**Background**

A university robotics group teaches grasping and does research on it, with hands on small robot arms. Its workshop will build a five-fingered, tendon-driven robotic hand for the group and its partner laboratories. Students must be able to see how the hand works, and to repair it.

**Goals**

- Adult size: 170 to 210 mm from the wrist axis to the middle fingertip.
- Hold 0.3 kg in a wrapping grasp, on bars of 30 to 60 mm, in any attitude. The digits should adapt to an object without a command for each joint.
- Pinch parts of 50 g between thumb and index finger. The tips of the ring and little fingers must also be able to turn toward the thumb and meet it.
- Close all five digits together within 1 s, and stop at any commanded opening.
- Let the wrist be set 15° to either side, and hold it there against a 15 N push at the fingertip. Only the digits move during a job; any other posture may be set by hand between jobs.
- Keep the grip if power or air fails. The robot's stop contact, or a person at the hand, must be able to stop all drives.

**Constraints**

- 20 hands a year.
- At most 1.1 kg, and 530 mm long overall.
- Everything behind the wrist stays inside a 105 mm circle.
- Robot flange to ISO 9409-1-50-4-M6.
- The robot arm offers compressed air at 7 bar in a 4 mm hose. One six-pole M8 cable carries 12 V at up to 0.5 A, RS-485 and the stop contact.
- Dry indoor use, without washing.
- A damaged digit is replaced in the laboratory with hand tools.
- A premium product: cost matters less than function and repair.

The designer's answer:

## What the grasp asks of a tendon

I share the 0.3 kg over five digits: 0.06 kg, or 0.59 N, each. The worst case is the middle finger straight and palm up, with its pad 49 + 38 + 18 = 105 mm from the knuckle. That is 62 N mm, plus about 17 for the finger's weight and 30 for the spring that opens it: 109 N mm. With the tendon 5.75 mm from the pin this takes 19 N at the finger. A lined sheath passes about 84% (estimate), so the drive must pull 23 N.

## Six drives, and why air

- **A drive for each joint:** a cylinder with its rod, throttle, sensor, clip and valve weighs 65 g. Fifteen, for the digits' own joints alone, weigh 980 g, which leaves 120 g for the hand. One tendon per digit also lets a finger shape itself round an object.
- **Tendons to open as well:** five more drives add 325 g to an 860 g hand and break the mass limit. Springs open the digits.
- **Electric motors:** to keep the grip without power they need self-locking screws, which waste more than half. If all five pull 23 N at 30 mm/s, that is 3.45 W out and over 6.9 W in; the cable gives 6 W.

So five air cylinders close the digits and a sixth swings the thumb across the palm. A 6 mm bore gives under 0.7 × 28 = 20 N. A 10 mm bore with a 4 mm rod gives 0.7 × 66 = 46 N, or 35 N after seals and return spring.

A finger takes 30.1 mm of cord, so a 35 mm stroke leaves 4.9 mm for stretch. Such a cylinder is 103 mm long and cannot fit in a palm with 77 mm from wrist to knuckle. The six stand round a 25 mm tube on a 38 mm circle, where their heads clear the tube by 0.5 mm.

## A finger that closes in the right order

Each hinge has a 2 mm pin in a bronze bush, with a torsion spring between the ears. The springs set the sequence:

| Joint | Spring, open | Lever | Starts at |
|---|---|---|---|
| Middle | 0.29 × 50 = 15 N mm | 4.25 mm | 3.4 N |
| Knuckle | 0.55 × 55 = 30 N mm | 5.75 mm | 5.2 N |
| End | 0.55 × 75 = 41 N mm | 4.25 mm | 9.6 N |

The fingertip stays straight until late, so it can come down on the thumb's tip. Fully bent, the end joint's spring gives 82 N mm on a lever of about 6.3 mm, which takes 13 N. Its 0.85 mm wire then bears about 1500 MPa, of a strength of 2250; its fatigue life has to be worked out before release.

Starting moments, in N mm, with 29 N at a finger and 28 N at the thumb:

| Axis | Payload + weight + spring | Available |
|---|---|---|
| Middle finger's knuckle | 109 | 167 |
| Its middle joint | 33 + 6 + 15 = 54 | 123 |
| Its end joint | 11 + 41 = 52, and the tip's weight | 123 |
| Thumb's knuckle | 46 + 30 = 76, and the thumb's weight | 137, on a lever of about 4.9 mm |
| Thumb swivel | 27 + 16 = 43, and the thumb's weight | 190 |

Every range ends on a stop: lips meet when a finger is straight, bevels when it is bent.

## A palm that cups and a wrist that stays put

In a rigid palm the outer fingers can only bend square to it. A fold turns their tips toward the thumb. I split the palm along a hinge that folds 30°. A seventh drive would add 65 g for a posture that changes only between jobs, so friction holds the fold: 710 N on two washers at 2.1 mm mean radius and a friction of 0.15 gives 0.4 N m. The payload on two fingers asks 0.08.

At the wrist, 15 N at 189 mm is 2.8 N m. A tongue is clamped in a clevis by a nut that is set to a measured push; these sums take 3.5 kN. The lower washer holds 3500 × 0.15 × 4.5 = 2.4 N m, which is too little alone. The upper face, under the screw's head, adds 1.8. A plain washer there would pass its drag to the head and could unscrew it, so this washer has a tab keyed into the clevis.

At the knuckle the push gives 15 × 112 = 1.7 N m; the finger's ears, 9 mm apart, take 188 N each, or 64 MPa nominal. The same push puts 5.8 N m on the rear of the 25 × 1 tube: 15 MPa nominal across its three screw holes. The 20 N that sets the wrist raises both by a third, to 85 and 20 MPa. Even trebled at a hole's edge, to 255 and 60 MPa, they stay under yields of about 500 and 275 MPa.

## Materials and processes for twenty hands

No tooling pays at this volume but one small mould for the tip caps; nearly everything is cut from stock.

| Pieces | Material | Process |
|---|---|---|
| Phalanges, fingertips, thumb block | Aluminium 7075-T6, for thin ears | Milled; tips turned first |
| Palm halves, clevis, cylinder mount | Aluminium 6061-T6 | Milled |
| Collar, manifold, rear flange | Aluminium 6061-T6 | Turned, then milled or drilled |
| Forearm tube | Aluminium 6061-T6 | Sawn, drilled |
| Back plates | Aluminium 5052-H32 | Laser-cut |
| Pins | Stainless 420 | Turned, hardened, ground |
| Bushes, round washers | Phosphor bronze | Turned |
| Tab washer | Phosphor bronze | Milled from hard strip |
| Spring arbors | Acetal | Turned |
| Tip caps | Silicone rubber | Cast, slot cut |
| Springs | Spring steel | Coiled |
| Adjusters; rod ends | Brass C360; stainless 303 | Turned |
| Valve board | FR4 | Etched, soldered |

Milling asks for inside radii and access from few sides, so the sheaths' pockets open at the back. The manifold is one piece: spigot, valve flats and the bell round the board. That turns much of a bar over 82 mm thick to swarf, but saves joints in the piece that carries the forearm.

Bought: cylinders, valves, throttles, sensors, ceramic eyelets, disc springs, connectors and fasteners.

## Cord, air and current

The cord is 0.8 mm braided UHMWPE, breaking at about 600 N against a peak pull of 39 N. It runs in lined steel sheaths from screwed adjusters in the collar to ceramic eyelets in the palm and thumb block. The sheaths bow enough for wrist and fold to move: the little finger's measures 92 mm from the collar to its socket in the palm, and needs 88 at worst.

Each valve has a closed centre, one coil to fill and one to vent. With both off the air is shut in and the grip stays. A check valve guards the inlet. The robot's stop contact and a switch on the hand lie in series in the valves' supply. Current is 0.25 A for the valves, 0.12 for the sensors and 0.04 for logic: 0.41 A.

## Building it and replacing a finger

1. Bond bushes, eyelets and tip caps; pin each digit together from the palm outward.
2. Pin the thumb block to its palm half, then join the halves.
3. Bond and pin the collar into the tube. Slide on the mount with its cylinders, then fit the manifold with its valves.
4. Clamp the wrist until it holds 20 N at the middle fingertip, thread and knot the tendons, take up slack at the adjusters and close the back plates.
5. Bolt the flange to the robot, then screw the hand to it.

Once its cord is untied, a finger comes off by its screwed knuckle pin, and the thumb by a clipped one. For the middle and ring fingers the palm must first be parted. Students see rods and joints work in the open; the palm's sheaths show once its plates are unscrewed.

## Check against the brief

| Target | Verdict |
|---|---|
| 170 to 210 mm hand | Met: 189 mm |
| 0.3 kg wrapped, 30 to 60 mm | Moments suffice; grip to be tested in every attitude, above all on 60 mm bars lying askew; if they slip, the bare phalanges need rubber too |
| 50 g pinch | To be tested. About 1 N between the tips, at a friction of 0.5, holds 0.1 kg; some palm-down thumb settings may give only 0.3 N, which would then hold 0.03 kg. All five tips therefore have 1 mm rubber caps, let in flush over their last 11 mm, so that they meet where bare tips would. Even dry rubber may not reach the 0.49 / (2 × 0.3) = 0.82 that 0.3 N needs, so for palm-down pinches the controller offers only thumb settings found by test to press with at least 0.5 N, which needs 0.49 |
| Ring and little fingers meet the thumb | The fold turns them toward it; contact to be tested, with the limit below |
| Close within 1 s | Met by rod speed: 30.1 / 40 = 0.75 s; valve delay to be tested |
| Any commanded opening | Stroke sensors provided; accuracy to be tested |
| Wrist ±15°, 15 N | ±20° met; the hold is to be tested. At 3.5 kN the wrist holds 22 N at a friction of 0.15 but just under 15 N at 0.10, and a loaded hand on edge adds about 0.7 N m by its weight (estimate), or 4 N at the fingertip. Each clamp's nut is therefore tightened until the wrist holds a measured 20 N there, against 15 + 4 = 19 N, or more if the weighed hand asks it; this is then also the push that sets it by hand. It takes 3.5 × 20 / 22 = 3.2 kN at 0.15 and 3.5 × 20 / 15 = 4.7 kN at 0.10; a stainless M5 screw yields at about 450 × 14.2 = 6.4 kN in pure tension. Tightening also twists it: that sum is due before release, and may call for a class 80 screw |
| Grip kept; two stops | The valves shut the air in without power; leakage over long holds to be tested. Both stops cut all six valves, but air left in a hose can draw a moving rod on by some millimetres, so the stopping distance is to be tested; the group must still say how much it allows, and a tight limit would call for shorter hoses |
| 1.1 kg | Estimate 860 g; a cautious sum of the pieces gives 960 g; to be weighed |
| 530 mm long | Met: 480 mm with the flange's pilot |
| 105 mm circle | Met by the hand itself: 93 mm over the throttles. The supply hose leaves sideways and the M8 plug faces the hand, so the bends of hose and cable are to be checked; if they reach outside, an elbow fitting and an angled plug must be used |
| Flange, air and cable | Met: four M6 on 50 mm with a 31.5 mm pilot, parts for 7 bar with a 4 mm inlet, and 0.41 A of 0.5; the M8 connector's pin pattern must be checked before boards are ordered |
| Dry indoor use | Met; the hinges have no seals |
| Digit replaced with hand tools | Met, with more work for two fingers |
| Premium cost | Not costed |

The main compromise is the fold. Beyond 3° the ring finger leans into the middle finger's path, and the two strike if both close. The fold has no sensor, so its setting is entered with each job and the controller then curls only one of the two. A wrong entry can still make them strike, which stays open until the fold has a sensor. Wrapping grasps use the flat palm.

Before the hand's release the wrist must have held its 20 N, and a capped pair of fingertips must have pinched 50 g palm down at the weakest thumb setting allowed.

design.py (build123d, millimetres) builds the pieces and their assembly, and ends with product, the parts list, where each made piece names the folder of its shop programs. Its other words: bodies: what moves as one, the first standing still; joins: how the copies of a body hold; joints: a tree, each at 0 in the pose drawn; holds_by: the pair that keeps a setting, or hand, or load; stops: copies that meet at the end of a range; couples: gears, screws, belts and cables; springs: their two ends; cables: drawn only; order: each copy with the way it comes from, and how far; show: about six seconds of the product at work; stands: false if it is held, hung or bolted down; mounted: what a wall, door or bench holds; yearly: how many are made in a year; spec: the ratings, loads, sizes and flows of such a product; drives: what moves each axis; tools: tool points with their payload. Part 1 of 3:

FILE: design.py
"""Five-fingered tendon hand with a pneumatic forearm: a right hand, palm up, fingers toward -x."""
import math
from collections import namedtuple

from build123d import *


# ---------------------------------------------------------------- finger hinge
# Each link has its origin at its root hinge: x toward the tip, y along the pin, z out of the palm.
FINGER_D = 14
PIN_OFFSET = 1.5  # the outer pins lie to the palm side of the finger's centre
KNUCKLE_DROP = 1.5  # a knuckle's pin lies lower, so that the tendon has its longest lever there
CROWN, BACK = FINGER_D / 2 - PIN_OFFSET, -FINGER_D / 2 - PIN_OFFSET
HINGE_GAP = 4  # from a pin to the end face of each link
LIP_TOP = -5.8  # from a pin; the lips below this meet when the finger is straight
NOTCH_R = 1.3
INNER_EAR_R, INNER_EAR_IN, INNER_EAR_OUT = 3, 3.95, 5
OUTER_EAR_R, OUTER_EAR_IN, LEAD_IN = 2, 5.35, 0.3
RUNNING = 0.04  # play of a running or a bonded fit; no hinge has a press fit
PIN_D, PIN_CHAMFER = 2, 0.2  # reamed bores for hardened and ground pins
PIN_GRIP, PIN_HEAD_D, PIN_HEAD, PIN_SEAT_D = 13.2, 3, 1.3, 5  # head and clip lie on two spot faces
PIN_LENGTH, PIN_FLOAT = PIN_GRIP + PIN_HEAD, 0.1  # its tip stands out as far as its head
PIN_GROOVE_D, PIN_GROOVE_W, E_CLIP_D, E_CLIP_T, E_CLIP_MOUTH, CLIP_WAY = 1.5, 0.45, 4, 0.4, 1.28, 115  # E-clip DIN 6799 1.5, and the angle at which it is pushed on
KNUCKLE_PIN_M, KNUCKLE_SHANK, KNUCKLE_THREAD, KNUCKLE_TIP = 2.5, 13, 3, 7.5  # the pin of a knuckle and of the swivel screws in until its tip seats
KEY_AF, KEY_DEPTH = 1.3, 1.5  # its hexagon socket, as in an ISO 4026 M2.5
BUSH_D, BUSH_LENGTH, BUSH_FLANGE_D, BUSH_CHAMFER = 3.2, 10.6, 4.2, 0.15  # its flange stops on the ear, and its ends take the side thrust
TENDON_D, TENDON_HOLE = 0.8, 1.6
TENDON_SLOT_W, TENDON_SLOT_FLOOR, TENDON_ROOF = 2, 2.3, 4.65
BORE_ROOF = TENDON_ROOF + 0.05  # the tendon's hole and the core bore stand back from the slot's roof, so that the tendon meets no ledge
TENDON_Z, TAUT_Z = BORE_ROOF - TENDON_HOLE / 2, TENDON_ROOF - TENDON_D / 2
MOUTH_R, MOUTH_ANGLE = 2, 80  # the polished curve round which the tendon leaves a link
WINDOW_D = 3.5  # at a finger's middle joint and at the thumb's outer joints the tendon lies open again behind the bridge that guides it
EYELET_D, EYELET_BORE, EYELET_LENGTH, EYELET_FLARE, EYELET_SEAT_D = 3.5, 1.2, 3, 60, 3.55  # ceramic trumpet where a tendon leaves a block
EYELET_Z = TENDON_ROOF - EYELET_BORE / 2
CORE_D, CORE_FLOOR = 10, 8  # bore that lightens a phalanx and leads its tendon
CORE_Z = BORE_ROOF - CORE_D / 2
Coil = namedtuple("Coil", "wire radius pitch turns")
LIGHT_COIL, STIFF_COIL, LEG_LENGTH = Coil(0.75, 3.4, 0.78, 9), Coil(0.85, 3.35, 0.87, 8), 7  # stress-relieved music wire, 0.29 and 0.55 N mm a degree
ARBOR_D, ARBOR_LENGTH = 5.5, 7.7  # it keeps the coil centred on the bush
# The springs set the order in which a digit closes: a finger's middle joint leads its knuckle and its tip stays straight, so that it comes down on the thumb's tip.
# Each has its coil and the degrees by which it is wound when open; 5 go in play. At most they bear 82 N mm, or 1500 MPa in wire of 2250.
SPRINGS = {
    "Knuckle spring": (STIFF_COIL, 60),  # 30 N mm, against 17 N mm of the middle finger's weight
    "Return spring": (LIGHT_COIL, 55),  # 15 N mm at a finger's middle joint, against 6 N mm of weight
    "Tip spring": (STIFF_COIL, 80),  # 41 N mm at each end joint and at the thumb's middle joint
    "Swivel spring": (LIGHT_COIL, 60),  # 16 N mm
}
LEG_HOLE_D, LEG_HOLE_DEPTH = 1.2, 3.5
LEG_HOLE_Y, LEG_HOLE_Z = LIGHT_COIL.turns * LIGHT_COIL.pitch / 2 - 0.2, -LIGHT_COIL.radius + 0.1  # either coil's leg bears on the hole's floor
TIP_LENGTH, PAD_X = 25, 18
TIP_CAP_X, TIP_CAP_T = 14, 1  # rubber cap, let in flush; its step starts past the tendon's hole, which it would lay open
TIP_CORE_D, TIP_CORE_Z, TIP_CORE_END = 6, -1.1, 20
SHEATH_D, SHEATH_SEAT_D, SHEATH_SOCKET = 2, 2.1, 2.5
BEAD_D, ANCHOR_D, KNOT_D = 3, 3.2, 2  # the tendon goes through a bead and ends in a stopper knot, fused at its end
ANCHOR_X, KNOT_ROOM, KNOT_BORE = 15, 3, 2.6  # the bead's place in a fingertip, the slot behind it for the knot, and the knot's bore in the thumb block
# The end of a link: how far its pin is dropped, its bevel (two bevels meet at full curl), and from the pin to where the tendon's roof curves up and to its window.
# A knuckle's curve runs for 55 degrees before it meets the crown; the tendon lies on 43 of them at full curl.
End = namedtuple("End", "drop bevel mouth window")
KNUCKLE_END, MIDDLE_END, TIP_END = End(KNUCKLE_DROP, 45, 9.3, None), End(0, 45, 6.7, 10.4), End(0, 37.5, 5.7, None)
THUMB_END = TIP_END._replace(window=8.8)
PHALANX = {  # pin to pin, root end and far end
    "Long base phalanx": (49, KNUCKLE_END, MIDDLE_END),
    "Base phalanx": (45, KNUCKLE_END, MIDDLE_END),
    "Short base phalanx": (32, KNUCKLE_END, MIDDLE_END),
    "Long middle phalanx": (38, MIDDLE_END, TIP_END),
    "Middle phalanx": (32, MIDDLE_END, TIP_END),
    "Short middle phalanx": (26, MIDDLE_END, TIP_END),
    "Thumb base phalanx": (30, KNUCKLE_END, THUMB_END),
    "Thumb phalanx": (30, TIP_END, THUMB_END),
}
EYELET_THROAT = MOUTH_R * math.sin(math.radians(EYELET_FLARE))  # behind its face
PALM_EYELET_X, BLOCK_EYELET_X = 7.5, 5  # from a knuckle's pin to its eyelet's face
PALM_END, BLOCK_END = End(KNUCKLE_DROP, 45, PALM_EYELET_X + EYELET_THROAT, None), End(KNUCKLE_DROP, 30, BLOCK_EYELET_X + EYELET_THROAT, None)


def frame(x, y, heading):
    """A place in the palm's plane. On a hinge x points to the moving link; on an edge it points outward."""
    return Pos(x, y, 0) * Rot(0, 0, heading)


def on(place, x=0, y=0, z=0):
    return (place * Pos(x, y, z)).position


def way(place, x=0, y=0, z=0):
    return on(place, x, y, z) - place.position


def moved(edge, by):
    return edge * Pos(by, 0, 0)


def pin_of(hinge, end=KNUCKLE_END):
    return hinge * Pos(0, 0, -end.drop)


# ---------------------------------------------------------------- palm, about the wrist pivot
PALM_TOP = 7  # thickness
BEVEL_ANGLE, BEVEL_DROP = 30, 3
INDEX, MIDDLE = frame(-76.5, 18, 175), frame(-77.5, -1, 179)
RING, LITTLE = frame(-76.5, -20, 184), frame(-74.5, -39, 189)
PIN_SIDE = {"index": -1, "middle": 1, "ring": -1, "little": 1, "thumb": 1}  # from which a digit's pins go in
SEAM_Y, SEAM_GAP = -9.5, 2
SEAM, ULNAR_SEAM = frame(0, SEAM_Y, 270), frame(0, SEAM_Y - SEAM_GAP, 90)
HEEL, STEP = frame(-13, 0, 0), frame(-48.5, 18, 35)
INDEX_SIDE, LITTLE_SIDE = frame(-73, 27, 82), frame(-71, -47.5, 285)
FORK_FLOOR, CORNER_R = -5.7, 1.5
NOSE = OUTER_EAR_R + 1  # stock from which the knuckle bars are rounded
SIDE_WALL, POCKET_ROOF, POCKET_R = 2.5, 5.5, 2.5  # sheath pockets in the back
SEAM_WALL, HEEL_WALL, BOSS_WALL = 4, 7.5, 7.5
GATE_Y, GATE_ROOF, OPPOSITION_ROOF, SHEATH_NOTCH, GATE_LENGTH = -8, -3, 3, 3.5, 18  # notches through which the sheaths enter
OPPOSITION_GATE, RING_GATE, LITTLE_GATE = frame(-25.9, -10.1, 325), frame(-36, -23.5, 0), frame(-40, -35, 0)
PLATE_T, PLATE_INSET, PLATE_R, PLATE_HOLE = 1, 0.5, 1.5, 2.9  # back plates
PLATE_CORNER = frame(-14, -8, 40)
RADIAL_SCREWS = [(-72, 8), (-46, -3.8), (-16.8, -11.3), (-34.7, 10.6)]
ULNAR_SCREWS = [(-70.5, -29.5), (-39.5, -29)]

FOLD = frame(-42.5, SEAM_Y, 250)  # y runs along the hinge toward the wrist
ULNAR_FOLD, FOLD_BEVEL = FOLD * Rot(0, 0, 180), moved(FOLD, 0.6)
FOLD_RANGE, LUG_R, FOLD_FLOOR = 30, 3, -4.4
FOLD_LUGS = (0, 5, 9.5, 14)  # where the knuckles of the two blocks change over
FOLD_PLAY, FOLD_FIRST_LUG, FOLD_HOLE = 0.25, 8.5, 3.2
FOLD_GAPS = [(FOLD_LUGS[0], FOLD_LUGS[1] + FOLD_PLAY), (FOLD_LUGS[2] - CORNER_R, FOLD_LUGS[3] + 3)]  # in the radial palm, for the ulnar palm's knuckles
FOLD_WASHER_D, WASHER_T = 5, 0.5  # friction washers
# Disc springs keep the wrist's clamp and the fold's friction joint tight as they wear: outside, bore, thickness and cone as fitted
WRIST_DISC = (11, 5.3, 1.2, 0.15)  # DIN 6796 M5, drawn pressed 0.2, which is 3.5 kN or about 3.5 N m on the nut: at a friction of 0.15 the wrist holds 4 N m, six times the loaded hand's moment. Each nut is set by a 20 N push at the middle fingertip, which takes 3.2 to 4.7 kN
FOLD_DISC = (8, 3.2, 0.5, 0.05)  # EN 16983, two nested pairs, pressed 0.3 to 710 N: the fold holds 0.4 N m
FOLD_STACK = 2 * (2 * FOLD_DISC[2] + FOLD_DISC[3])
DISC_NOTCH = (HINGE_GAP + 0.5, FOLD_LUGS[-1] - 0.5, FOLD_LUGS[-1] + 4.5)  # room for them
FOLD_THREAD = 9.5
GATE_TRIM, GATE_TRIM_LENGTH, GATE_TRIM_W = FOLD * frame(-HINGE_GAP - SIDE_WALL / 2, 15.3, 90), 10, 4  # slot that blunts both ends of the wall which the opposition's gate cuts at a slant
ULNAR_HEEL = FOLD * frame(0, FOLD_LUGS[-1], 90)

SWIVEL = frame(-26.5, 10.7, 60)
SWIVEL_REST, SWIVEL_RANGE = 41, 60
SWIVEL_GAP, SWIVEL_HALF, SWIVEL_WALL, SWIVEL_FLOOR, SWIVEL_CHAMFER = 4.5, 9, 3, -4.8, 1  # the thumb block lands on the chamfer at full opposition
SPUR = 5.5  # reach of the spurs under the swivel on which the thumb rests
OPPOSITION_EYELET = SWIVEL * Pos(-5.85, 0, 5.65) * Rot(0, -45, 0)  # its face, sunk in the chamfer; x is the way that the tendon leaves
PAD_REACH, PAD_W, PAD_Z = 10.5, 6, 0.5  # pad in the pocket that holds this eyelet

WRIST_RANGE, TONGUE_T, TONGUE_R, TONGUE_STOP = 20, 6, 9.5, 7.4
NECK_Y, NECK_R = (-6, 4.3), 2
TICK_STEP, TICK_W, TICK_FROM, TICK_TO, ZERO_TICK_TO = 10, 0.5, 6.8, 8.8, 10.3  # the wrist's scale on the tongue, read at a line down the upper lug's nose
PIVOT_HOLE, PIVOT_HEAD_BORE = 5.1, 8.6  # for an ISO 4762 M5 screw
LUG_W, LUG_T, CLEVIS_ROOT, CLEVIS_PLAY = 12, 5, 7.5, 0.2
CLEVIS_HALF = TONGUE_T / 2 + WASHER_T + LUG_T
CLEVIS_SCREW_Z, PILOT_D, PILOT_LENGTH = 6, 5, 1.5
TAB_W, TAB_PLAY, TAB_GAP, TAB_LEAD_IN, TAB_R = 8, 0.06, 0.2, 0.5, 5  # the tab that keys the upper washer to the clevis, and ends just short of the collar
TAB_SLOT_H, TAB_RELIEF_W, TAB_RELIEF_H = 1.5, 1.7, 2.2  # its slot through the clevis's root, relieved at both ends so that the flanks are flat

# ---------------------------------------------------------------- thumb block, about its swivel pin
THUMB_ROOT = frame(14, 20, 66)
BLOCK_HINGE = frame(0, 0, 180)
BLOCK_REAR, BLOCK_OUTER = frame(7.5, -6.5, 307), frame(16, 0.5, 345)
BLOCK_INNER = THUMB_ROOT * frame(0, FINGER_D / 2, 90)
BLOCK_BEVEL_X, BLOCK_CHAMFER = 6.3, 4
BLOCK_RIDGE, FACET_ANGLE = frame(11, 9, 295), 12
BLOCK_BEAD = Pos(12.5, 0, 3.1) * Rot(0, 200, 0)  # x is the way to the palm's eyelet, which is the same all through the swivel's range
BLOCK_EYELET_Y, BLOCK_EYELET_Z = -0.5, 3.6  # it faces the slot in the thumb's root, and lies a wall's thickness under the facets
LIP_RELIEF_D, LIP_RELIEF_DEPTH, LIP_RELIEF_X = 3.2, 2.5, 1  # notch in front of this eyelet, through which the tendon rises clear of the block at full curl
COIL_GAP = 4.6  # room for the swivel's spring
THUMB_ENTRY = Vector(12, -3.1, -2)  # where the thumb's sheath goes in

# ---------------------------------------------------------------- forearm, x from the wrist pivot
AXIS_HEIGHT = 47
STATIONS = {"opposition": 0, "thumb": 60, "index": 120, "middle": 180, "little": 240, "ring": 300}  # from the top toward +y
STATION_R = 19
COLLAR_X, COLLAR_D, COLLAR_W, COLLAR_WALL, EDGE_BREAK = 12, 45, 9, 3.5, 0.5
TUBE_D, TUBE_WALL, TUBE_PLAY = 25, 1, 0.2
SPIGOT_D = TUBE_D - 2 * TUBE_WALL - TUBE_PLAY
COLLAR_SPIGOT, COLLAR_BORE = 14, 20  # bonded into the tube with epoxy, and clocked by a cross pin
CROSS_PIN_D, CROSS_PIN_LENGTH, CROSS_PIN_HOLE = 3, 26, 3.05
DOG_D, DOG_LENGTH, DOG_HOLE, DOG_SCREW_LENGTH = 2, 1.5, 2.1, 6  # ISO 4028 M3: the points lock and clock the mount in the tube's wall
TUBE_X = COLLAR_X + COLLAR_W
ADJUSTER_X, ADJUSTER_THREAD, ADJUSTER_RELIEF, ADJUSTER_NECK_D = 15.5, 12.5, 1.5, 3  # backed out, as when its tendon is tied: it takes up 5 with its lock nut full on the thread
ADJUSTER_HEAD_D, ADJUSTER_HEAD, ADJUSTER_BORE, ADJUSTER_SEAT, ADJUSTER_LAND = 5.5, 3, 1.2, 4.5, 7
MOUNT_X, MOUNT_T, MOUNT_BOSS, LOBE_R, VALLEY_R, SLEEVE_D = 82, 8, 10, 6, 5, 11
MOUNT_SCREWS = (90, 150, 210, 270)
NUT_RECESS_D, NUT_RECESS = 9, 4  # end clearance for the rod's lock nut
ROD_END_X, ROD_END_D, ROD_END_BODY, ROD_END_NECK, ROD_END_NOSE = 34.5, 7, 7, 3, 3.5
ROD_END_NECK_D, ROD_END_NOSE_D, ROD_THREAD, TAIL_HOLE = 4, 5, 4, 2
ROD_END_LENGTH = ROD_END_NOSE + ROD_END_NECK + ROD_END_BODY
# Bought air cylinder of the CJ2 pattern, x from its shoulder: an M8x1 nose, and a rod that is ordered with a short thread, so that it stands out 21 + the stroke.
# A finger takes 30 of the stroke, and 5 are in reserve for the tendon's stretch
BORE, ROD_D, STROKE, NOSE_D, NOSE_LENGTH, ROD_OUT, ROD_THREADED = 10, 4, 35, 8, 8, 21, 8
HEAD_D, HEAD_LENGTH, BARREL_D, CYLINDER_LENGTH, PISTON_X, PISTON_W = 12, 10, 11, 68 + STROKE, 20, 6
CYLINDER_X = MOUNT_X + MOUNT_T + MOUNT_BOSS
TUBE_END = CYLINDER_X + CYLINDER_LENGTH
PORT_X, PORT_SEAT, PORT_DEPTH = 5, 5.5, 3.2
THROTTLE_OUT, THROTTLE_REACH, HOSE_D, HOSE_GRIP = 8, 14, 4, 8
SENSOR_X, SENSOR_LENGTH, SENSOR_W = PISTON_X, STROKE + PISTON_W, 4  # it reads the piston's magnet through the barrel
CLIP_LENGTH, CLIP_T, CLIP_MOUTH, CLIP_GRIP = 12, 0.8, 9.6, 0.03
SENSOR_Z = BARREL_D / 2 + CLIP_T + SENSOR_W / 2
HEX_AF, HEX_LENGTH, SPIGOT_LENGTH, NECK_D, HUB_D, HUB_LENGTH = 24, 22, 20, 20, 25, 2  # manifold and all behind it, x from the hexagon's front
SPIGOT_SCREWS = [(x, angle) for x, angles in ((-16, (90, 210, 330)), (-6, (30, 150, 270))) for angle in angles]
HOLLOW_D, HOLLOW_DEPTH, GALLERY_DEPTH, PLUG_THREAD, FEED_D = 15, 18, 45, 7, 1.5
VALVE_X, VALVE_W, VALVE_H, VALVE_BODY, VALVE_COIL, COIL_H = 2, 10, 12, 19, 14, 10
VALVE_SCREWS, VALVE_FEED_X, VALVE_MOUTH = [(10.5, 2.9), (16.5, -2.9)], 13.5, -6
VALVE_OUT = STATION_R + PORT_SEAT + THROTTLE_OUT - HEX_AF / 2  # the hose runs straight
INLET_X, INLET_ANGLE, INLET_SEAT, INLET_FLAT_D, INLET_LENGTH = 41, 270, 8.8, 9, 22
BELL_X, BELL_FRONT, BELL_D, BELL_BORE, BELL_LENGTH = 64, 4, 65, 62, 15  # the manifold's bell houses the board and carries the forearm
RIM_D, RIM_T, SKIRT = 67, 4, 1.8
EAR_AT, EAR_R, EAR_BLEND, EAR_DOWEL_D, EAR_DOWEL_LENGTH = 36.5, 4.5, 2.5, 3, 8  # an ear in line with each of the flange's bolts, and one for a dowel
FLANGE_X, FLANGE_T, FLANGE_RECESS, FLANGE_BORE = TUBE_END + BELL_X + BELL_LENGTH, 6, 3, 28
FLANGE_PCD, FLANGE_HOLE, FLANGE_PILOT_D, FLANGE_PILOT = 50, 6.6, 31.5, 3  # ISO 9409-1-50-4-M6
FLANGE_BOLTS, FLANGE_DOWEL, DOWEL_D = (45, 135, 225, 315), 0, 6  # its bolts and its dowel
BOARD_D, BOARD_T, BOARD_HOLE, BOARD_GAP = 60, 1.6, 3.2, 3
BOARD_SCREW_R, BOARD_SCREWS, BOARD_LOBE_R = 26, (90, 150, 270, 330), 3.2
SOCKET_R, SOCKET_W, SOCKET_H, SOCKET_PITCH, SOCKET_POLES = 21.2, 5.8, 11.7, 2.54, 6  # Molex KK 254 header, with a locking wall
SOCKET_WALL, SOCKET_PIN, SOCKET_PIN_H = 1, 0.64, 7.5
PLUG_FLOOR, PLUG_LENGTH, PLUG_H, PLUG_GRIP = 3.2, 15.8, 12.9, 0.03  # its plug stands 9 out of the bell, for finger and thumb, and 20 behind its valve
LEAD_D, LEAD_BEND = 1, 4  # each valve's leads make a slack loop to their plug
PANEL_R, CONNECTOR_ANGLE, SWITCH_ANGLE, CONNECTOR_M, CONNECTOR_HOLE = 24, 210, 30, 8, 8.1  # M8 to IEC 61076-2-104
CONNECTOR_LENGTH, POLE_R, POLE_D, INSERT_D, INSERT_DEPTH, INSERT_KEY = 16, 1.7, 0.6, 5.8, 6.5, 0.8
POLES = [(Rot(0, 0, 36 + 72 * k) * Pos(POLE_R, 0, 0)).position for k in range(5)] + [Vector()]  # five round the sixth; the key lies on +x, between poles 1 and 5
SWITCH_LENGTH, SWITCH_W, SWITCH_H = 8.1, 5.1, 8.6
WINDOW_PLAY = 0.6  # round a socket and the switch, in the bell's front
PITCH = {2: 0.4, 2.5: 0.45, 3: 0.5, 4: 0.7, 5: 0.8, 6: 1, 8: 1}
TAP_DRILL = {2: 1.6, 2.5: 2.05, 3: 2.5, 4: 3.3, 5: 4.2, 6: 5, 8: 7}
M3_CLEAR, M4_CLEAR, DRILL_POINT = 3.4, 4.5, 118

UP = (Align.CENTER, Align.CENTER, Align.MIN)
DOWN = (Align.CENTER, Align.CENTER, Align.MAX)
Bore = namedtuple("Bore", "at along d depth kind", defaults=["drill"])  # kind: drill, point (its cone is drawn), flat, ream, tap (blind) or tap through


# ---------------------------------------------------------------- features that several pieces share
def around(angle):
    """About the forearm's axis: z then points outward at that angle."""
    return Rot(-angle, 0, 0)


def across(place):
    """The sketch plane square to a hinge or an edge."""
    return Plane(place * Rot(90, 0, 0))


def corners(*edges):
    """The corners of the outline that these edges enclose."""
    points = []
    for a, b in zip(edges, edges[1:] + edges[:1]):
        along, normal = way(a, y=1), way(b, x=1)
        point = a.position + along * ((b.position - a.position).dot(normal) / along.dot(normal))
        points.append((point.X, point.Y))
    return points


def pilot_depth(bore):
    """A blind thread's drill goes two pitches deeper than its tap."""
    return bore.depth + (2 * PITCH[bore.d] if bore.kind == "tap" else 0)


def drill(bores):
    for bore in bores:
        with Locations(Plane(bore.at, z_dir=bore.along).location):
            Cylinder(bore.d / 2, bore.depth, align=UP, mode=Mode.SUBTRACT)
            if bore.kind == "tap":
                Cylinder(TAP_DRILL[bore.d] / 2, pilot_depth(bore), align=UP, mode=Mode.SUBTRACT)
            if bore.kind == "point":
                with Locations((0, 0, bore.depth)):
                    Cone(bore.d / 2, 0, bore.d / 2 / math.tan(math.radians(DRILL_POINT / 2)), align=UP, mode=Mode.SUBTRACT)


def radial_bore(angle, x, radius, d, depth, kind="drill", y=0):
    return Bore(on(around(angle), x, y, radius), way(around(angle), z=-1), d, depth, kind)


def axial_bore(angle, x, radius, d, depth, kind="drill", toward=1):
    return Bore(on(around(angle), x, 0, radius), Vector(toward, 0, 0), d, depth, kind)


def turned(*profile):
    """Half section about the x axis, from (x, diameter) points."""
    with BuildSketch() as half:
        Polygon(*[(x, d / 2) for x, d in profile], align=None)
    return half.sketch


def bore_along(place, x, d, depth, kind="drill"):
    """A bore on a place's x axis, from x backward."""
    return Bore(on(place, x), way(place, x=-1), d, depth, kind)


def ear_profile(radius, gap, square_below=False):
    """Section of a hinge bar: a round nose on a web, and a wall below the pin that stops the hinge when it is open."""
    with BuildSketch() as profile:
        Circle(radius)
        Polygon((0, BACK), (0, radius), (-gap, radius), (-gap, BACK), align=None)
        if square_below:
            Rectangle(radius, radius, align=(Align.MIN, Align.MAX))
    return profile.sketch


def knuckle_relief():
    """All that is taken away in front of a knuckle's face."""
    with BuildSketch() as relief:
        with Locations((-HINGE_GAP, 0)):
            Rectangle(4 * HINGE_GAP, 2 * FINGER_D, align=(Align.MIN, Align.CENTER))
        add(ear_profile(OUTER_EAR_R, HINGE_GAP), mode=Mode.SUBTRACT)
    return relief.sketch


def bevel(foot, angle, rise=5):
    """Section of a bevel that climbs inward from the height foot; a negative rise puts it on the back."""
    with BuildSketch() as wedge:
        Polygon((0, foot), (0, foot + rise), (-abs(rise) / math.tan(math.radians(angle)), foot + rise), align=None)
    return wedge.sketch


def cut_along(edge, section):
    extrude(across(edge) * section, amount=100, both=True, mode=Mode.SUBTRACT)


def add_bar(hinge, section, y0, y1):
    extrude(across(hinge * Pos(0, y1, 0)) * section, amount=y1 - y0, dir=way(hinge, y=-1))


def cut_notch(hinge, gap, y0, y1, floor, reach=6):
    """Room for the other link's ear, milled from the palm side."""
    with BuildSketch(Plane(hinge * Pos(0, (y0 + y1) / 2, floor))) as notch:
        RectangleRounded(gap + reach, y1 - y0, CORNER_R)
    extrude(Pos(way(hinge, x=(reach - gap) / 2)) * notch.sketch, amount=PALM_TOP - floor + 1, mode=Mode.SUBTRACT)


def cut_lead_in(pin):
    """Chamfers the mouth of a fork whose ears point along x."""
    with BuildSketch(Plane(pin * Pos(OUTER_EAR_R - LEAD_IN, 0, 0) * Rot(0, 90, 0)), mode=Mode.PRIVATE) as mouth:
        Rectangle(2 * OUTER_EAR_R, 2 * OUTER_EAR_IN)
    extrude(mouth.sketch, amount=2 * LEAD_IN, taper=-45, mode=Mode.SUBTRACT)


def bevel_foot(end):
    """Height above the pin at which an end face turns into its bevel, whose plane runs through the pin."""
    return HINGE_GAP / math.tan(math.radians(end.bevel))


def cut_knuckle(hinge, end):
    pin = pin_of(hinge)
    cut_along(pin, knuckle_relief())
    cut_along(moved(pin, -HINGE_GAP), bevel(bevel_foot(end), 90 - end.bevel))
    cut_notch(hinge, HINGE_GAP, -OUTER_EAR_IN, OUTER_EAR_IN, FORK_FLOOR)
    cut_lead_in(pin)


def leg_bore(pin, gap):
    """Seat of a return spring's leg, in the face behind a pin."""
    return bore_along(pin * Pos(0, LEG_HOLE_Y, LEG_HOLE_Z), 1 - gap, LEG_HOLE_D, LEG_HOLE_DEPTH + HINGE_GAP - gap + 1)


def pin_seat(pin, side, outside=FINGER_D / 2):
    """Spot face for the head or the clip of a hinge pin."""
    return Bore(on(pin, y=side * outside), way(pin, y=-side), PIN_SEAT_D, outside - PIN_GRIP / 2, "flat")


def fork_bores(pin, side, gap=HINGE_GAP):
    """A knuckle pin's bore, its thread in the ear on the open side, and the spring's seat."""
    start = 10
    outside, inward = on(pin, 0, side * start), way(pin, y=-side)
    return [Bore(outside, inward, PIN_D, start + KNUCKLE_TIP, "ream"), Bore(outside, inward, KNUCKLE_PIN_M, start - OUTER_EAR_IN + 1, "tap through"), leg_bore(pin, gap)]


def eyelet_bores(face, behind_d, behind):
    """An eyelet's seat, and the way behind it for the sheath or the tendon."""
    start = 4
    return [bore_along(face, start, EYELET_SEAT_D, start + EYELET_LENGTH, "point"), bore_along(face, start, behind_d, start + EYELET_LENGTH + behind)]


def knuckle_eyelet(hinge):
    return hinge * Pos(-PALM_EYELET_X, 0, EYELET_Z)


def knuckle_bores(hinge, side):
    return fork_bores(pin_of(hinge), side) + eyelet_bores(knuckle_eyelet(hinge), SHEATH_SEAT_D, SHEATH_SOCKET + 1)


def plate_bores(screws):
    return [Bore(Vector(x, y, BACK), Vector(0, 0, 1), 2.5, 5, "tap") for x, y in screws]


def rounded(points, radius):
    with BuildSketch() as shape:
        Polygon(*points, align=None)
        fillet(shape.vertices(), radius)
    return shape.sketch


def sheath_gate(place, length=GATE_LENGTH, width=SHEATH_NOTCH):
    with BuildSketch() as gate:
        with Locations(place):
            SlotOverall(length, width)
    return gate.sketch


def engrave(face, ticks):
    """V-grooves in a face, each given by its direction and by how far from the face's origin it starts and ends."""
    with BuildSketch(face, mode=Mode.PRIVATE) as lines:
        for angle, start, end in ticks:
            with Locations(frame(0, 0, angle) * Pos((start + end) / 2, 0, 0)):
                SlotCenterToCenter(end - start, TICK_W)
    extrude(lines.sketch, amount=-0.45 * TICK_W, taper=45, mode=Mode.SUBTRACT)


def cut_from_back(plan, roof):
    extrude(Plane.XY.offset(BACK) * plan, amount=roof - BACK, dir=(0, 0, 1), mode=Mode.SUBTRACT)


# ---------------------------------------------------------------- fingers
def link_end(ear_r, end):
    """Side view, about the pin, of what is cut from a link's end: bevel, ear, notch and lip are left."""
    top = CROWN + end.drop + 1
    with BuildSketch() as waste:
        Polygon((-HINGE_GAP, BACK - 1), (0, BACK - 1), (0, LIP_TOP), (HINGE_GAP, LIP_TOP), (HINGE_GAP, bevel_foot(end)), (top * math.tan(math.radians(end.bevel)), top), (-HINGE_GAP, top), align=None)
        Circle(ear_r, mode=Mode.SUBTRACT)
        Rectangle(HINGE_GAP, 2 * ear_r, align=(Align.MIN, Align.CENTER), mode=Mode.SUBTRACT)
        fillet([v for v in waste.vertices() if abs(v.X - HINGE_GAP) < 1e-6 and v.Y < HINGE_GAP - NOTCH_R], NOTCH_R)
    return waste.sketch


def cut_ear(place, y0, y1):
    """Clears the ear between y0 and y1 down to the link's end face."""
    with Locations(place * Pos(HINGE_GAP, y0, LIP_TOP + NOTCH_R + 0.2)):
        Box(2 * HINGE_GAP, y1 - y0, FINGER_D, align=(Align.MAX, Align.MIN, Align.MIN), mode=Mode.SUBTRACT)


def mouth_roof(reach, angle):
    """x and z of the curve round which the tendon leaves a link."""
    return reach - MOUTH_R * math.sin(math.radians(angle)), TENDON_ROOF + MOUTH_R * (1 - math.cos(math.radians(angle)))


def cut_mouth(place, reach):
    sections = []
    for k in range(5):
        x, top = mouth_roof(reach, MOUTH_ANGLE * k / 4)
        with BuildSketch(mode=Mode.PRIVATE) as section:
            with Locations((0, (top + TENDON_SLOT_FLOOR) / 2)):
                SlotOverall(top - TENDON_SLOT_FLOOR, TENDON_SLOT_W, rotation=90)
        sections.append(place * Plane.YZ.offset(x).location * section.face())
    flare = Solid.make_loft([face.outer_wire() for face in sections])
    add(Solid.extrude(sections[-1], way(place, x=-x)), mode=Mode.SUBTRACT)
    add(flare, mode=Mode.SUBTRACT)


def cut_root(end, tendon_depth):
    """The inner ears with the bush's seat, the spring's seat and the tendon's hole."""
    pin = pin_of(Location(), end)
    cut_along(pin, link_end(INNER_EAR_R, end))
    for y0, y1 in ((-FINGER_D, -INNER_EAR_OUT), (-INNER_EAR_IN, INNER_EAR_IN), (INNER_EAR_OUT, FINGER_D)):
        cut_ear(pin, y0, y1)
    drill([
        Bore(on(pin, y=FINGER_D / 2), (0, -1, 0), BUSH_D, FINGER_D, "ream"),
        leg_bore(pin * Rot(0, 0, 180), HINGE_GAP),
        Bore((HINGE_GAP - 1, 0, TENDON_Z), (1, 0, 0), TENDON_HOLE, tendon_depth - HINGE_GAP + 1),
    ])


def windows(name):
    length, root, far = PHALANX[name]
    places = [start + inward * end.window for start, inward, end in ((0, 1, root), (length, -1, far)) if end.window]
    return [Bore(Vector(x, 0, CROWN), Vector(0, 0, -1), WINDOW_D, CROWN - TENDON_Z + 0.3) for x in places]


def phalanx(name):
    length, root_end, far_end = PHALANX[name]
    far = frame(length, 0, 180)
    with BuildPart() as link:
        with BuildSketch(Plane.YZ.offset(-INNER_EAR_R - 0.5)):
            with Locations((0, -PIN_OFFSET)):
                Circle(FINGER_D / 2)
        extrude(amount=length + 2 * INNER_EAR_R + 1)
        cut_root(root_end, CORE_FLOOR + 1)
        cut_along(far, link_end(OUTER_EAR_R, far_end))
        cut_ear(far, -OUTER_EAR_IN, OUTER_EAR_IN)
        cut_lead_in(frame(length, 0, 0))
        cut_mouth(Location(), root_end.mouth)
        cut_mouth(far, far_end.mouth)
        drill([
            Bore((length, FINGER_D / 2, 0), (0, -1, 0), PIN_D, FINGER_D, "ream"),
            pin_seat(far, 1), pin_seat(far, -1),
            Bore((length, 0, CORE_Z), (-1, 0, 0), CORE_D, length - CORE_FLOOR, "point"),  # the drill's point leads the tendon in
            *windows(name),
        ])
    return link.part


def make_long_base_phalanx():
    return phalanx("Long base phalanx")


def make_base_phalanx():
    return phalanx("Base phalanx")


def make_short_base_phalanx():
    return phalanx("Short base phalanx")


def make_long_middle_phalanx():
    return phalanx("Long middle phalanx")


def make_middle_phalanx():
    return phalanx("Middle phalanx")


def make_short_middle_phalanx():
    return phalanx("Short middle phalanx")


def make_thumb_base_phalanx():
    return phalanx("Thumb base phalanx")


def make_thumb_phalanx():
    return phalanx("Thumb phalanx")


ANCHOR_FLOOR = TENDON_Z - BEAD_D / 2
TIP_CORE = Bore(Vector(HINGE_GAP, 0, TIP_CORE_Z), Vector(1, 0, 0), TIP_CORE_D, TIP_CORE_END - HINGE_GAP)


def anchor_slot():
    """The bead seats at the slot's near end, and the knot lies sunk behind it."""
    with BuildSketch(Plane.XY.offset(ANCHOR_FLOOR)) as slot:
        with Locations((ANCHOR_X + KNOT_ROOM / 2, 0)):
            SlotCenterToCenter(KNOT_ROOM, ANCHOR_D)
    return slot.sketch


def make_fingertip():
    radius = FINGER_D / 2
    with BuildPart() as tip:
        with BuildSketch(Plane.XZ):
            with BuildLine():
                side = Polyline((TIP_LENGTH - TIP_CAP_T, -PIN_OFFSET), (-INNER_EAR_R - 0.5, -PIN_OFFSET), (-INNER_EAR_R - 0.5, BACK),
                                (TIP_CAP_X, BACK), (TIP_CAP_X, BACK + TIP_CAP_T), (TIP_LENGTH - radius, BACK + TIP_CAP_T))
                RadiusArc(side @ 1, side @ 0, TIP_CAP_T - radius)
            make_face()
        revolve(axis=Axis((0, 0, -PIN_OFFSET), (1, 0, 0)))
        cut_root(TIP_END, ANCHOR_X - 0.5)
        cut_mouth(Location(), TIP_END.mouth)
        extrude(anchor_slot(), amount=CROWN - ANCHOR_FLOOR + 1, dir=(0, 0, 1), mode=Mode.SUBTRACT)
        drill([TIP_CORE])
    return tip.part


def make_tip_cap():
    """It completes the fingertip's round end, and its slot leaves bead and knot within reach."""
    radius = FINGER_D / 2
    inner, middle = radius - TIP_CAP_T + RUNNING / 2, TIP_LENGTH - radius
    with BuildPart() as cap:
        with BuildSketch(Plane.XZ):
            with BuildLine():
                rim = Polyline((middle, BACK), (TIP_CAP_X, BACK), (TIP_CAP_X, -PIN_OFFSET - inner), (middle, -PIN_OFFSET - inner))
                front = Line((middle + inner, -PIN_OFFSET), (TIP_LENGTH, -PIN_OFFSET))
                RadiusArc(rim @ 1, front @ 0, -inner)
                RadiusArc(rim @ 0, front @ 1, -radius)
            make_face()
        revolve(axis=Axis((0, 0, -PIN_OFFSET), (1, 0, 0)))
        extrude(anchor_slot(), amount=CROWN - ANCHOR_FLOOR + 1, dir=(0, 0, 1), mode=Mode.SUBTRACT)
    return cap.part


def make_hinge_bush():
    half, outside, c = BUSH_LENGTH / 2, BUSH_D - RUNNING, BUSH_CHAMFER
    with BuildPart() as bush:
        revolve(turned((-half, PIN_D), (-half, outside - 2 * c), (c - half, outside), (INNER_EAR_OUT, outside), (INNER_EAR_OUT, BUSH_FLANGE_D), (half, BUSH_FLANGE_D), (half, PIN_D)), Axis.X)
    return bush.part


def make_spring_arbor():
    half, c = ARBOR_LENGTH / 2, LEAD_IN
    with BuildPart() as arbor:
        revolve(turned((-half, BUSH_D), (-half, ARBOR_D), (half - c, ARBOR_D), (half, ARBOR_D - 2 * c), (half, BUSH_D)), Axis.X)
    return arbor.part


PIN_GROOVE = PIN_GRIP + PIN_FLOAT + E_CLIP_T  # from the head to the flank on which the clip bears


def make_hinge_pin():
    """z = 0 is the underside of its head."""
    with BuildPart() as pin:
        Cylinder((PIN_D - RUNNING) / 2, PIN_LENGTH, align=DOWN)
        Cylinder(PIN_HEAD_D / 2, PIN_HEAD, align=UP)
        rims = pin.edges().filter_by(GeomType.CIRCLE).sort_by(Axis.Z)
        chamfer([rims[0], rims[-1]], PIN_CHAMFER)
        with BuildSketch(Plane.XY.offset(-PIN_GROOVE)):
            Circle(PIN_D)
            Circle(PIN_GROOVE_D / 2, mode=Mode.SUBTRACT)
        extrude(amount=PIN_GROOVE_W, mode=Mode.SUBTRACT)
    return pin.part


KEY_PILOT = Bore(Vector(0, 0, KNUCKLE_SHANK + KNUCKLE_THREAD), Vector(0, 0, -1), KEY_AF, KEY_DEPTH + 0.3, "point")


def make_knuckle_pin():
    """z = 0 is its tip; the other end is threaded, and takes a hexagon key."""
    with BuildPart() as pin:
        Cylinder((PIN_D - RUNNING) / 2, KNUCKLE_SHANK, align=UP)
        with Locations((0, 0, KNUCKLE_SHANK)):
            Cylinder(KNUCKLE_PIN_M / 2, KNUCKLE_THREAD, align=UP)
        rims = pin.edges().filter_by(GeomType.CIRCLE).sort_by(Axis.Z)
        chamfer([rims[0], rims[-1]], PIN_CHAMFER)
        with BuildSketch(Plane.XY.offset(KEY_PILOT.at.Z)):
            RegularPolygon(KEY_AF / 2, 6, major_radius=False)
        extrude(amount=-KEY_DEPTH, mode=Mode.SUBTRACT)
        drill([KEY_PILOT])
    return pin.part


def winding(name):
    """Degrees from leg to leg. The swivel stands bent when it is open."""
    return 360 * SPRINGS[name][0].turns + SWIVEL_REST * (name == "Swivel spring")


def spring_path(name):
    """A torsion spring on its open hinge: the fixed link's leg, the coils, the moving link's leg."""
    coil = SPRINGS[name][0]
    height = coil.pitch * winding(name) / 360
    with BuildLine() as wire:
        coils = Helix(coil.pitch, height, coil.radius, center=(0, 0, -height / 2))
        for end, out in ((0, -1), (1, 1)):
            tangent = coils % end
            Line(coils @ end, coils @ end + Vector(tangent.X, tangent.Y, 0).normalized() * (out * LEG_LENGTH))
    return Wire(wire.edges()).moved(Rot(90, 0, 0) * Rot(0, 0, -90))


def torsion_spring(name):
    path = spring_path(name)
    with BuildPart() as spring:
        with BuildSketch(Plane(path @ 0, z_dir=path % 0)):
            Circle(SPRINGS[name][0].wire / 2)
        sweep(path=path, is_frenet=True)
    return spring.part


def make_knuckle_spring():
    return torsion_spring("Knuckle spring")


def make_return_spring():
    return torsion_spring("Return spring")


def make_tip_spring():
    return torsion_spring("Tip spring")


def make_swivel_spring():
    return torsion_spring("Swivel spring")


# ---------------------------------------------------------------- palm
FOLD_WALL, ULNAR_FOLD_WALL, THUMB_EDGE = moved(FOLD, -HINGE_GAP), moved(ULNAR_FOLD, -HINGE_GAP), moved(SWIVEL, -SWIVEL_GAP)
BEHIND_KNUCKLE = -PALM_EYELET_X - EYELET_LENGTH - SHEATH_SOCKET
RADIAL_PLAN = corners(moved(INDEX, NOSE), moved(MIDDLE, NOSE), SEAM, FOLD_WALL, HEEL, THUMB_EDGE, STEP, INDEX_SIDE)
RADIAL_POCKET = corners(moved(INDEX, BEHIND_KNUCKLE), moved(MIDDLE, BEHIND_KNUCKLE), moved(SEAM, -SEAM_WALL), frame(-56, SEAM_Y + SEAM_WALL, 310), moved(FOLD_WALL, -SIDE_WALL),
                        moved(HEEL, -HEEL_WALL), moved(THUMB_EDGE, -SWIVEL_WALL), moved(STEP, -SWIVEL_WALL), moved(INDEX_SIDE, -SIDE_WALL))
HEEL_GATE = corners(SWIVEL * frame(0, -SWIVEL_HALF, 90), frame(0, GATE_Y, 270), moved(HEEL, 1), moved(THUMB_EDGE, 1))
ULNAR_PLAN = corners(moved(RING, NOSE), moved(LITTLE, NOSE), LITTLE_SIDE, ULNAR_HEEL, ULNAR_FOLD_WALL, ULNAR_SEAM)
ULNAR_POCKET = corners(moved(RING, BEHIND_KNUCKLE), moved(LITTLE, BEHIND_KNUCKLE), moved(LITTLE_SIDE, -SIDE_WALL), moved(ULNAR_HEEL, -BOSS_WALL),
                       moved(ULNAR_FOLD_WALL, -SIDE_WALL), moved(ULNAR_SEAM, -SIDE_WALL))
FOLD_AXIS = way(FOLD, y=-1)
TOOTH_FOOT = (HINGE_GAP - LUG_R * math.cos(math.radians(FOLD_RANGE))) / math.sin(math.radians(FOLD_RANGE))
PAD = [tuple(on(SWIVEL, x, y))[:2] for x, y in ((-PAD_REACH, -PAD_W / 2), (-SWIVEL_GAP, -PAD_W / 2), (-SWIVEL_GAP, PAD_W / 2), (-PAD_REACH, PAD_W / 2))]
RADIAL_BORES = [
    *knuckle_bores(INDEX, PIN_SIDE["index"]), *knuckle_bores(MIDDLE, PIN_SIDE["middle"]),
    *fork_bores(SWIVEL, 1, SWIVEL_GAP), *eyelet_bores(OPPOSITION_EYELET, SHEATH_SEAT_D, 2 * SHEATH_SOCKET),
    Bore(on(FOLD, 0, FOLD_LUGS[2]), FOLD_AXIS, FOLD_HOLE, FOLD_LUGS[2] - FOLD_LUGS[1] + 1),
    Bore(on(FOLD), FOLD_AXIS, 3, FOLD_THREAD, "tap"),
]
ULNAR_BORES = [*knuckle_bores(RING, PIN_SIDE["ring"]), *knuckle_bores(LITTLE, PIN_SIDE["little"]), Bore(on(FOLD, 0, FOLD_LUGS[-1]), FOLD_AXIS, FOLD_HOLE, FOLD_LUGS[-1])]
PIVOT = Bore(Vector(0, 0, TONGUE_T / 2), Vector(0, 0, -1), PIVOT_HOLE, TONGUE_T, "ream")
WRIST_TICKS = [(180 + angle, TICK_FROM, TICK_TO if angle else ZERO_TICK_TO) for angle in range(-WRIST_RANGE, WRIST_RANGE + 1, TICK_STEP)]


def tongue_plan():
    """The wrist's friction disc on its neck. Its two flats meet the clevis at the ends of the wrist's range."""
    with BuildSketch() as plan:
        Circle(TONGUE_R)
        for side in (1, -1):
            with Locations(frame(0, 0, side * WRIST_RANGE) * Pos(TONGUE_STOP, 0, 0)):
                Rectangle(TONGUE_R, 3 * TONGUE_R, align=(Align.MIN, Align.CENTER), mode=Mode.SUBTRACT)
        fillet(plan.vertices().sort_by(Axis.X)[-1], TONGUE_STOP - 0.2)
        Polygon(*corners(frame(0, NECK_Y[1], 90), moved(SWIVEL, -0.5), SWIVEL * frame(0, -SWIVEL_HALF, 90), frame(0, GATE_Y - 2, 270), HEEL, frame(0, NECK_Y[0], 270), frame(0, 0, 0)), align=None)
        fillet([v for v in plan.vertices() if v.X > HEEL.position.X - 0.1 and min(abs(v.Y - y) for y in NECK_Y) < 1e-6 and v.X < 0], NECK_R)
    return plan.sketch


def pocket_round_pad():
    with BuildSketch() as pocket:
        Polygon(*RADIAL_POCKET, align=None)
        Polygon(*PAD, align=None, mode=Mode.SUBTRACT)
        offset(amount=-POCKET_R, kind=Kind.INTERSECTION)
        offset(amount=POCKET_R)
    return pocket.sketch


def make_radial_palm():
    """Carries index and middle finger, the thumb's swivel and the wrist's tongue."""
    with BuildPart() as palm:
        with BuildSketch(Plane.XY.offset(BACK)):
            Polygon(*RADIAL_PLAN, align=None)
        extrude(amount=PALM_TOP - BACK)
        for knuckle in (INDEX, MIDDLE):
            cut_knuckle(knuckle, PALM_END)
        cut_along(HEEL, bevel(PALM_TOP - BEVEL_DROP, BEVEL_ANGLE))
        with BuildSketch(Plane.XY.offset(PALM_TOP - BEVEL_DROP)):  # bevel along the seam and the fold
            Polygon(*corners(SEAM, FOLD_BEVEL, moved(HEEL, 5), frame(0, -40, 270), moved(MIDDLE, 10)), align=None)
        extrude(amount=BEVEL_DROP + 0.5, dir=(0, 0, 1), taper=BEVEL_ANGLE - 90, mode=Mode.SUBTRACT)
        with BuildSketch(Plane.XY.offset(PALM_TOP - SWIVEL_CHAMFER)):  # room for the thumb block to stand up
            Polygon(*corners(STEP, THUMB_EDGE, moved(HEEL, 5), frame(0, 35, 90)), align=None)
        extrude(amount=SWIVEL_CHAMFER + 0.5, taper=-45, mode=Mode.SUBTRACT)
        # fold hinge
        add_bar(FOLD, ear_profile(LUG_R, HINGE_GAP + 1, square_below=True), -FOLD_FIRST_LUG, FOLD_LUGS[-1])
        with BuildSketch(across(FOLD * Pos(0, -FOLD_FIRST_LUG, 0))) as run_out:  # the first knuckle runs on into the seam's bevel
            Rectangle(LUG_R + 0.5, PALM_TOP + 1, align=(Align.MIN, Align.MIN))
            Circle(LUG_R, mode=Mode.SUBTRACT)
        revolve(axis=Axis(on(FOLD, LUG_R + 0.5, -FOLD_FIRST_LUG), (0, 0, 1)), mode=Mode.SUBTRACT)
        extrude(run_out.sketch, amount=FOLD_FIRST_LUG + 1, dir=way(FOLD, y=1), mode=Mode.SUBTRACT)
        for gap in FOLD_GAPS:
            cut_notch(FOLD, HINGE_GAP, *gap, FOLD_FLOOR)
        cut_notch(FOLD, *DISC_NOTCH, FOLD_FLOOR)
        # thumb swivel
        add_bar(SWIVEL, ear_profile(OUTER_EAR_R, SWIVEL_GAP + 1), -SWIVEL_HALF, SWIVEL_HALF + CORNER_R)
        cut_notch(SWIVEL, SWIVEL_GAP, -OUTER_EAR_IN, OUTER_EAR_IN, SWIVEL_FLOOR)
        cut_notch(SWIVEL, SWIVEL_GAP, SWIVEL_HALF, SWIVEL_HALF + 5, BACK)
        cut_lead_in(SWIVEL)
        # wrist
        extrude(tongue_plan(), amount=TONGUE_T / 2, both=True)
        # ways for three sheaths
        cut_from_back(rounded(RADIAL_POCKET, POCKET_R), PAD_Z)
        cut_from_back(pocket_round_pad(), POCKET_ROOF)
        with BuildSketch(mode=Mode.PRIVATE) as gate:
            Polygon(*HEEL_GATE, align=None)
        cut_from_back(gate.sketch, GATE_ROOF)
        cut_from_back(sheath_gate(OPPOSITION_GATE), OPPOSITION_ROOF)
        cut_from_back(sheath_gate(GATE_TRIM, GATE_TRIM_LENGTH, GATE_TRIM_W), OPPOSITION_ROOF)
        drill([*RADIAL_BORES, PIVOT, *plate_bores(RADIAL_SCREWS)])
        engrave(Plane.XY.offset(TONGUE_T / 2), WRIST_TICKS)
    return palm.part

def make_ulnar_palm():
    """Carries ring and little finger, and folds up to cup the hand."""
    with BuildPart() as palm:
        with BuildSketch(Plane.XY.offset(BACK)):
            Polygon(*ULNAR_PLAN, align=None)
        extrude(amount=PALM_TOP - BACK)
        for knuckle in (RING, LITTLE):
            cut_knuckle(knuckle, PALM_END)
        add_bar(ULNAR_FOLD, ear_profile(LUG_R, HINGE_GAP + 1, square_below=True), -FOLD_LUGS[-1], CORNER_R - WASHER_T)
        with BuildSketch(mode=Mode.PRIVATE) as tooth:  # the last knuckle's slope lands on the radial palm at full fold
            Polygon((-HINGE_GAP - 1, 0), (LUG_R, 0), (LUG_R, TOOTH_FOOT), (LUG_R - (PALM_TOP - TOOTH_FOOT) * math.tan(math.radians(FOLD_RANGE)), PALM_TOP), (-HINGE_GAP - 1, PALM_TOP), align=None)
        add_bar(ULNAR_FOLD, tooth.sketch, -FOLD_LUGS[3], -FOLD_LUGS[2])
        cut_notch(ULNAR_FOLD, HINGE_GAP, -FOLD_LUGS[2], -FOLD_LUGS[1], FOLD_FLOOR)
        cut_notch(ULNAR_FOLD, HINGE_GAP, -WASHER_T, 4, BACK)
        cut_from_back(rounded(ULNAR_POCKET, POCKET_R), POCKET_ROOF)
        for gate in (RING_GATE, LITTLE_GATE):
            cut_from_back(sheath_gate(gate), GATE_ROOF)
        drill([*ULNAR_BORES, *plate_bores(ULNAR_SCREWS)])
    return palm.part


def plate_plan(edges, screws):
    with BuildSketch() as plan:
        add(rounded(corners(*[moved(edge, -PLATE_INSET) for edge in edges]), PLATE_R))
        with Locations(*screws):
            Circle(PLATE_HOLE / 2, mode=Mode.SUBTRACT)
    return plan.sketch


RADIAL_PLATE = (INDEX, MIDDLE, SEAM, FOLD_WALL, HEEL, PLATE_CORNER, moved(SWIVEL, -0.5), SWIVEL * frame(0, SWIVEL_HALF + 2, 75), THUMB_EDGE, STEP, INDEX_SIDE)
ULNAR_PLATE = (RING, LITTLE, LITTLE_SIDE, ULNAR_HEEL, ULNAR_FOLD_WALL, ULNAR_SEAM)


def make_radial_plate():
    with BuildPart() as plate:
        extrude(plate_plan(RADIAL_PLATE, RADIAL_SCREWS), amount=PLATE_T, dir=(0, 0, 1))
    return plate.part


def make_ulnar_plate():
    with BuildPart() as plate:
        extrude(plate_plan(ULNAR_PLATE, ULNAR_SCREWS), amount=PLATE_T, dir=(0, 0, 1))
    return plate.part


THUMB_EXIT = on(THUMB_ROOT, -BLOCK_EYELET_X, BLOCK_EYELET_Y, BLOCK_EYELET_Z)
THUMB_WAY = (THUMB_EXIT - THUMB_ENTRY).normalized()
THUMB_SOCKET = (THUMB_EXIT - THUMB_ENTRY).length / 2  # the sheath's way is drilled half from each end
THUMB_EYELET = Plane(THUMB_EXIT, x_dir=THUMB_WAY, z_dir=THUMB_WAY.cross(Vector(0, 0, 1))).location
BLOCK_ANCHOR = Bore(Vector(BLOCK_BEAD.position.X, 0, PALM_TOP), Vector(0, 0, -1), ANCHOR_D, PALM_TOP - BLOCK_BEAD.position.Z + BEAD_D / 2, "flat")
LIP_FOOT = on(THUMB_EYELET, LIP_RELIEF_X)
LIP_RELIEF = Bore(Vector(LIP_FOOT.X, LIP_FOOT.Y, PALM_TOP), Vector(0, 0, -1), LIP_RELIEF_D, LIP_RELIEF_DEPTH, "flat")
BLOCK_SEATS = [pin_seat(pin_of(THUMB_ROOT), side, FINGER_D / 2 + 2) for side in (1, -1)]
BLOCK_BORES = [
    Bore(on(pin_of(THUMB_ROOT), 0, 8), way(THUMB_ROOT, y=-1), PIN_D, 17, "ream"),
    Bore(Vector(0, INNER_EAR_OUT, 0), Vector(0, -1, 0), BUSH_D, 2 * INNER_EAR_OUT + 1.5, "ream"),
    leg_bore(pin_of(THUMB_ROOT), HINGE_GAP),
    leg_bore(BLOCK_HINGE, COIL_GAP),
    *eyelet_bores(THUMB_EYELET, SHEATH_SEAT_D, THUMB_SOCKET),
    Bore(THUMB_ENTRY - THUMB_WAY * 3, THUMB_WAY, SHEATH_SEAT_D, THUMB_SOCKET + 3),
    bore_along(BLOCK_BEAD, 7, TENDON_HOLE, 6.5),
    bore_along(BLOCK_BEAD * Rot(0, 0, 180), 5, KNOT_BORE, 4.5),
]


def spur_height(x):
    """The spurs' slope stands upright, against the palm, when the thumb is at rest."""
    return -x / math.tan(math.radians(SWIVEL_REST))


def make_thumb_block():
    with BuildPart() as block:
        with BuildSketch(Plane.XY.offset(BACK)):
            Polygon(*corners(moved(BLOCK_HINGE, -HINGE_GAP), BLOCK_REAR, BLOCK_OUTER, moved(THUMB_ROOT, NOSE), BLOCK_INNER), align=None)
        extrude(amount=PALM_TOP - BACK)
        cut_knuckle(THUMB_ROOT, BLOCK_END)
        # facets: toward the hinge, toward the wrist, and on the back
        cut_along(frame(BLOCK_BEVEL_X, 0, 180), bevel(LUG_R, BEVEL_ANGLE))
        with Locations((BLOCK_BEVEL_X, 0, LUG_R)):
            Box(10, 60, 10, align=(Align.MAX, Align.CENTER, Align.MIN), mode=Mode.SUBTRACT)
        with Locations(BLOCK_RIDGE * Pos(0, 0, PALM_TOP) * Rot(0, FACET_ANGLE, 0)):
            Box(60, 60, 10, align=UP, mode=Mode.SUBTRACT)
        cut_along(BLOCK_OUTER, bevel(BACK + BLOCK_CHAMFER, 45, rise=-5))
        # inner ears of the swivel
        with BuildSketch(mode=Mode.PRIVATE) as ear:
            add(ear_profile(LUG_R, HINGE_GAP))
            Polygon((0, 0), (0, BACK), (SPUR, BACK), (SPUR, spur_height(SPUR)), (LUG_R, spur_height(LUG_R)), (LUG_R, 0), align=None)
        add_bar(BLOCK_HINGE, ear.sketch, -INNER_EAR_OUT - CORNER_R, INNER_EAR_OUT + CORNER_R)
        for gap, y0, y1 in ((HINGE_GAP, -SWIVEL_HALF - 1, -INNER_EAR_OUT), (COIL_GAP, -INNER_EAR_IN, INNER_EAR_IN), (HINGE_GAP, INNER_EAR_OUT, SWIVEL_HALF + 1)):
            cut_notch(BLOCK_HINGE, gap, y0, y1, BACK, SPUR + 2)
        drill([*BLOCK_BORES, *BLOCK_SEATS, BLOCK_ANCHOR, LIP_RELIEF])
    return block.part


def washer(outside, bore, thickness):
    with BuildPart() as ring:
        Cylinder(outside / 2, thickness, align=UP)
        Hole(bore / 2)
    return ring.part


def make_fold_washer():
    return washer(FOLD_WASHER_D, FOLD_HOLE, WASHER_T)


def make_wrist_washer():
    return washer(LUG_W, PIVOT_HOLE, WASHER_T)


def make_wrist_tab_washer():
    """Its tab holds it still in the clevis: the tongue slides under it, and cannot turn the screw whose head bears on it."""
    with BuildPart() as ring:
        with BuildSketch() as plan:
            Circle(LUG_W / 2)
            Rectangle(COLLAR_X - TAB_GAP, TAB_W - TAB_PLAY, align=(Align.MIN, Align.CENTER))
            roots, tips = plan.vertices().group_by(Axis.X)[-2:]
            chamfer(tips, TAB_LEAD_IN)
            fillet(roots, TAB_R)
        extrude(amount=WASHER_T)
        Hole(PIVOT_HOLE / 2)
    return ring.part


# ---------------------------------------------------------------- wrist and forearm
CLEVIS_SLOT = (-TONGUE_T / 2 - WASHER_T, TONGUE_T / 2 + WASHER_T + CLEVIS_PLAY)
CLEVIS_PIVOT = [Bore(Vector(0, 0, CLEVIS_HALF), Vector(0, 0, -1), PIVOT_HOLE, 2 * CLEVIS_HALF, "ream"), Bore(Vector(0, 0, CLEVIS_HALF), Vector(0, 0, -1), PIVOT_HEAD_BORE, CLEVIS_HALF, "ream")]
TAB_SLOT_X, TAB_SLOT_Z = CLEVIS_ROOT - CLEVIS_PLAY, CLEVIS_SLOT[1] - TAB_SLOT_H
WRIST_INDEX = (CLEVIS_SLOT[1] - TICK_W, CLEVIS_HALF + TICK_W)
CLEVIS_THREADS = [axial_bore(angle, COLLAR_X, CLEVIS_SCREW_Z, 3, 5.3, "tap", -1) for angle in (0, 180)]


def make_wrist_clevis():
    """The pivot screw's head slides in the upper lug, so that its nut clamps washers and tongue against the lower one. A slot in the root keys the upper washer."""
    with BuildPart() as clevis:
        with BuildSketch():
            Circle(LUG_W / 2)
            Rectangle(COLLAR_X, LUG_W, align=(Align.MIN, Align.CENTER))
        extrude(amount=CLEVIS_HALF, both=True)
        with Locations((CLEVIS_ROOT, 0, CLEVIS_SLOT[0])):
            Box(2 * LUG_W, 2 * LUG_W, CLEVIS_SLOT[1] - CLEVIS_SLOT[0], align=(Align.MAX, Align.CENTER, Align.MIN), mode=Mode.SUBTRACT)
        with BuildSketch(Plane.YZ.offset(COLLAR_X)):
            Circle((PILOT_D - RUNNING) / 2)
        extrude(amount=PILOT_LENGTH)
        with BuildSketch(Plane.YZ.offset(TAB_SLOT_X)):
            with Locations((0, TAB_SLOT_Z)):
                Rectangle(TAB_W - TAB_RELIEF_W, TAB_SLOT_H, align=(Align.CENTER, Align.MIN))
                with GridLocations(TAB_W - TAB_RELIEF_W, 0, 2, 1):
                    RectangleRounded(TAB_RELIEF_W, TAB_RELIEF_H, TAB_SLOT_H / 2, align=(Align.CENTER, Align.MIN))
        extrude(amount=COLLAR_X + PILOT_LENGTH - TAB_SLOT_X, mode=Mode.SUBTRACT)
        engrave(Plane((-LUG_W / 2, 0, 0), x_dir=(0, 0, 1), z_dir=(-1, 0, 0)), [(0, *WRIST_INDEX)])
        drill(CLEVIS_PIVOT + CLEVIS_THREADS)
    return clevis.part
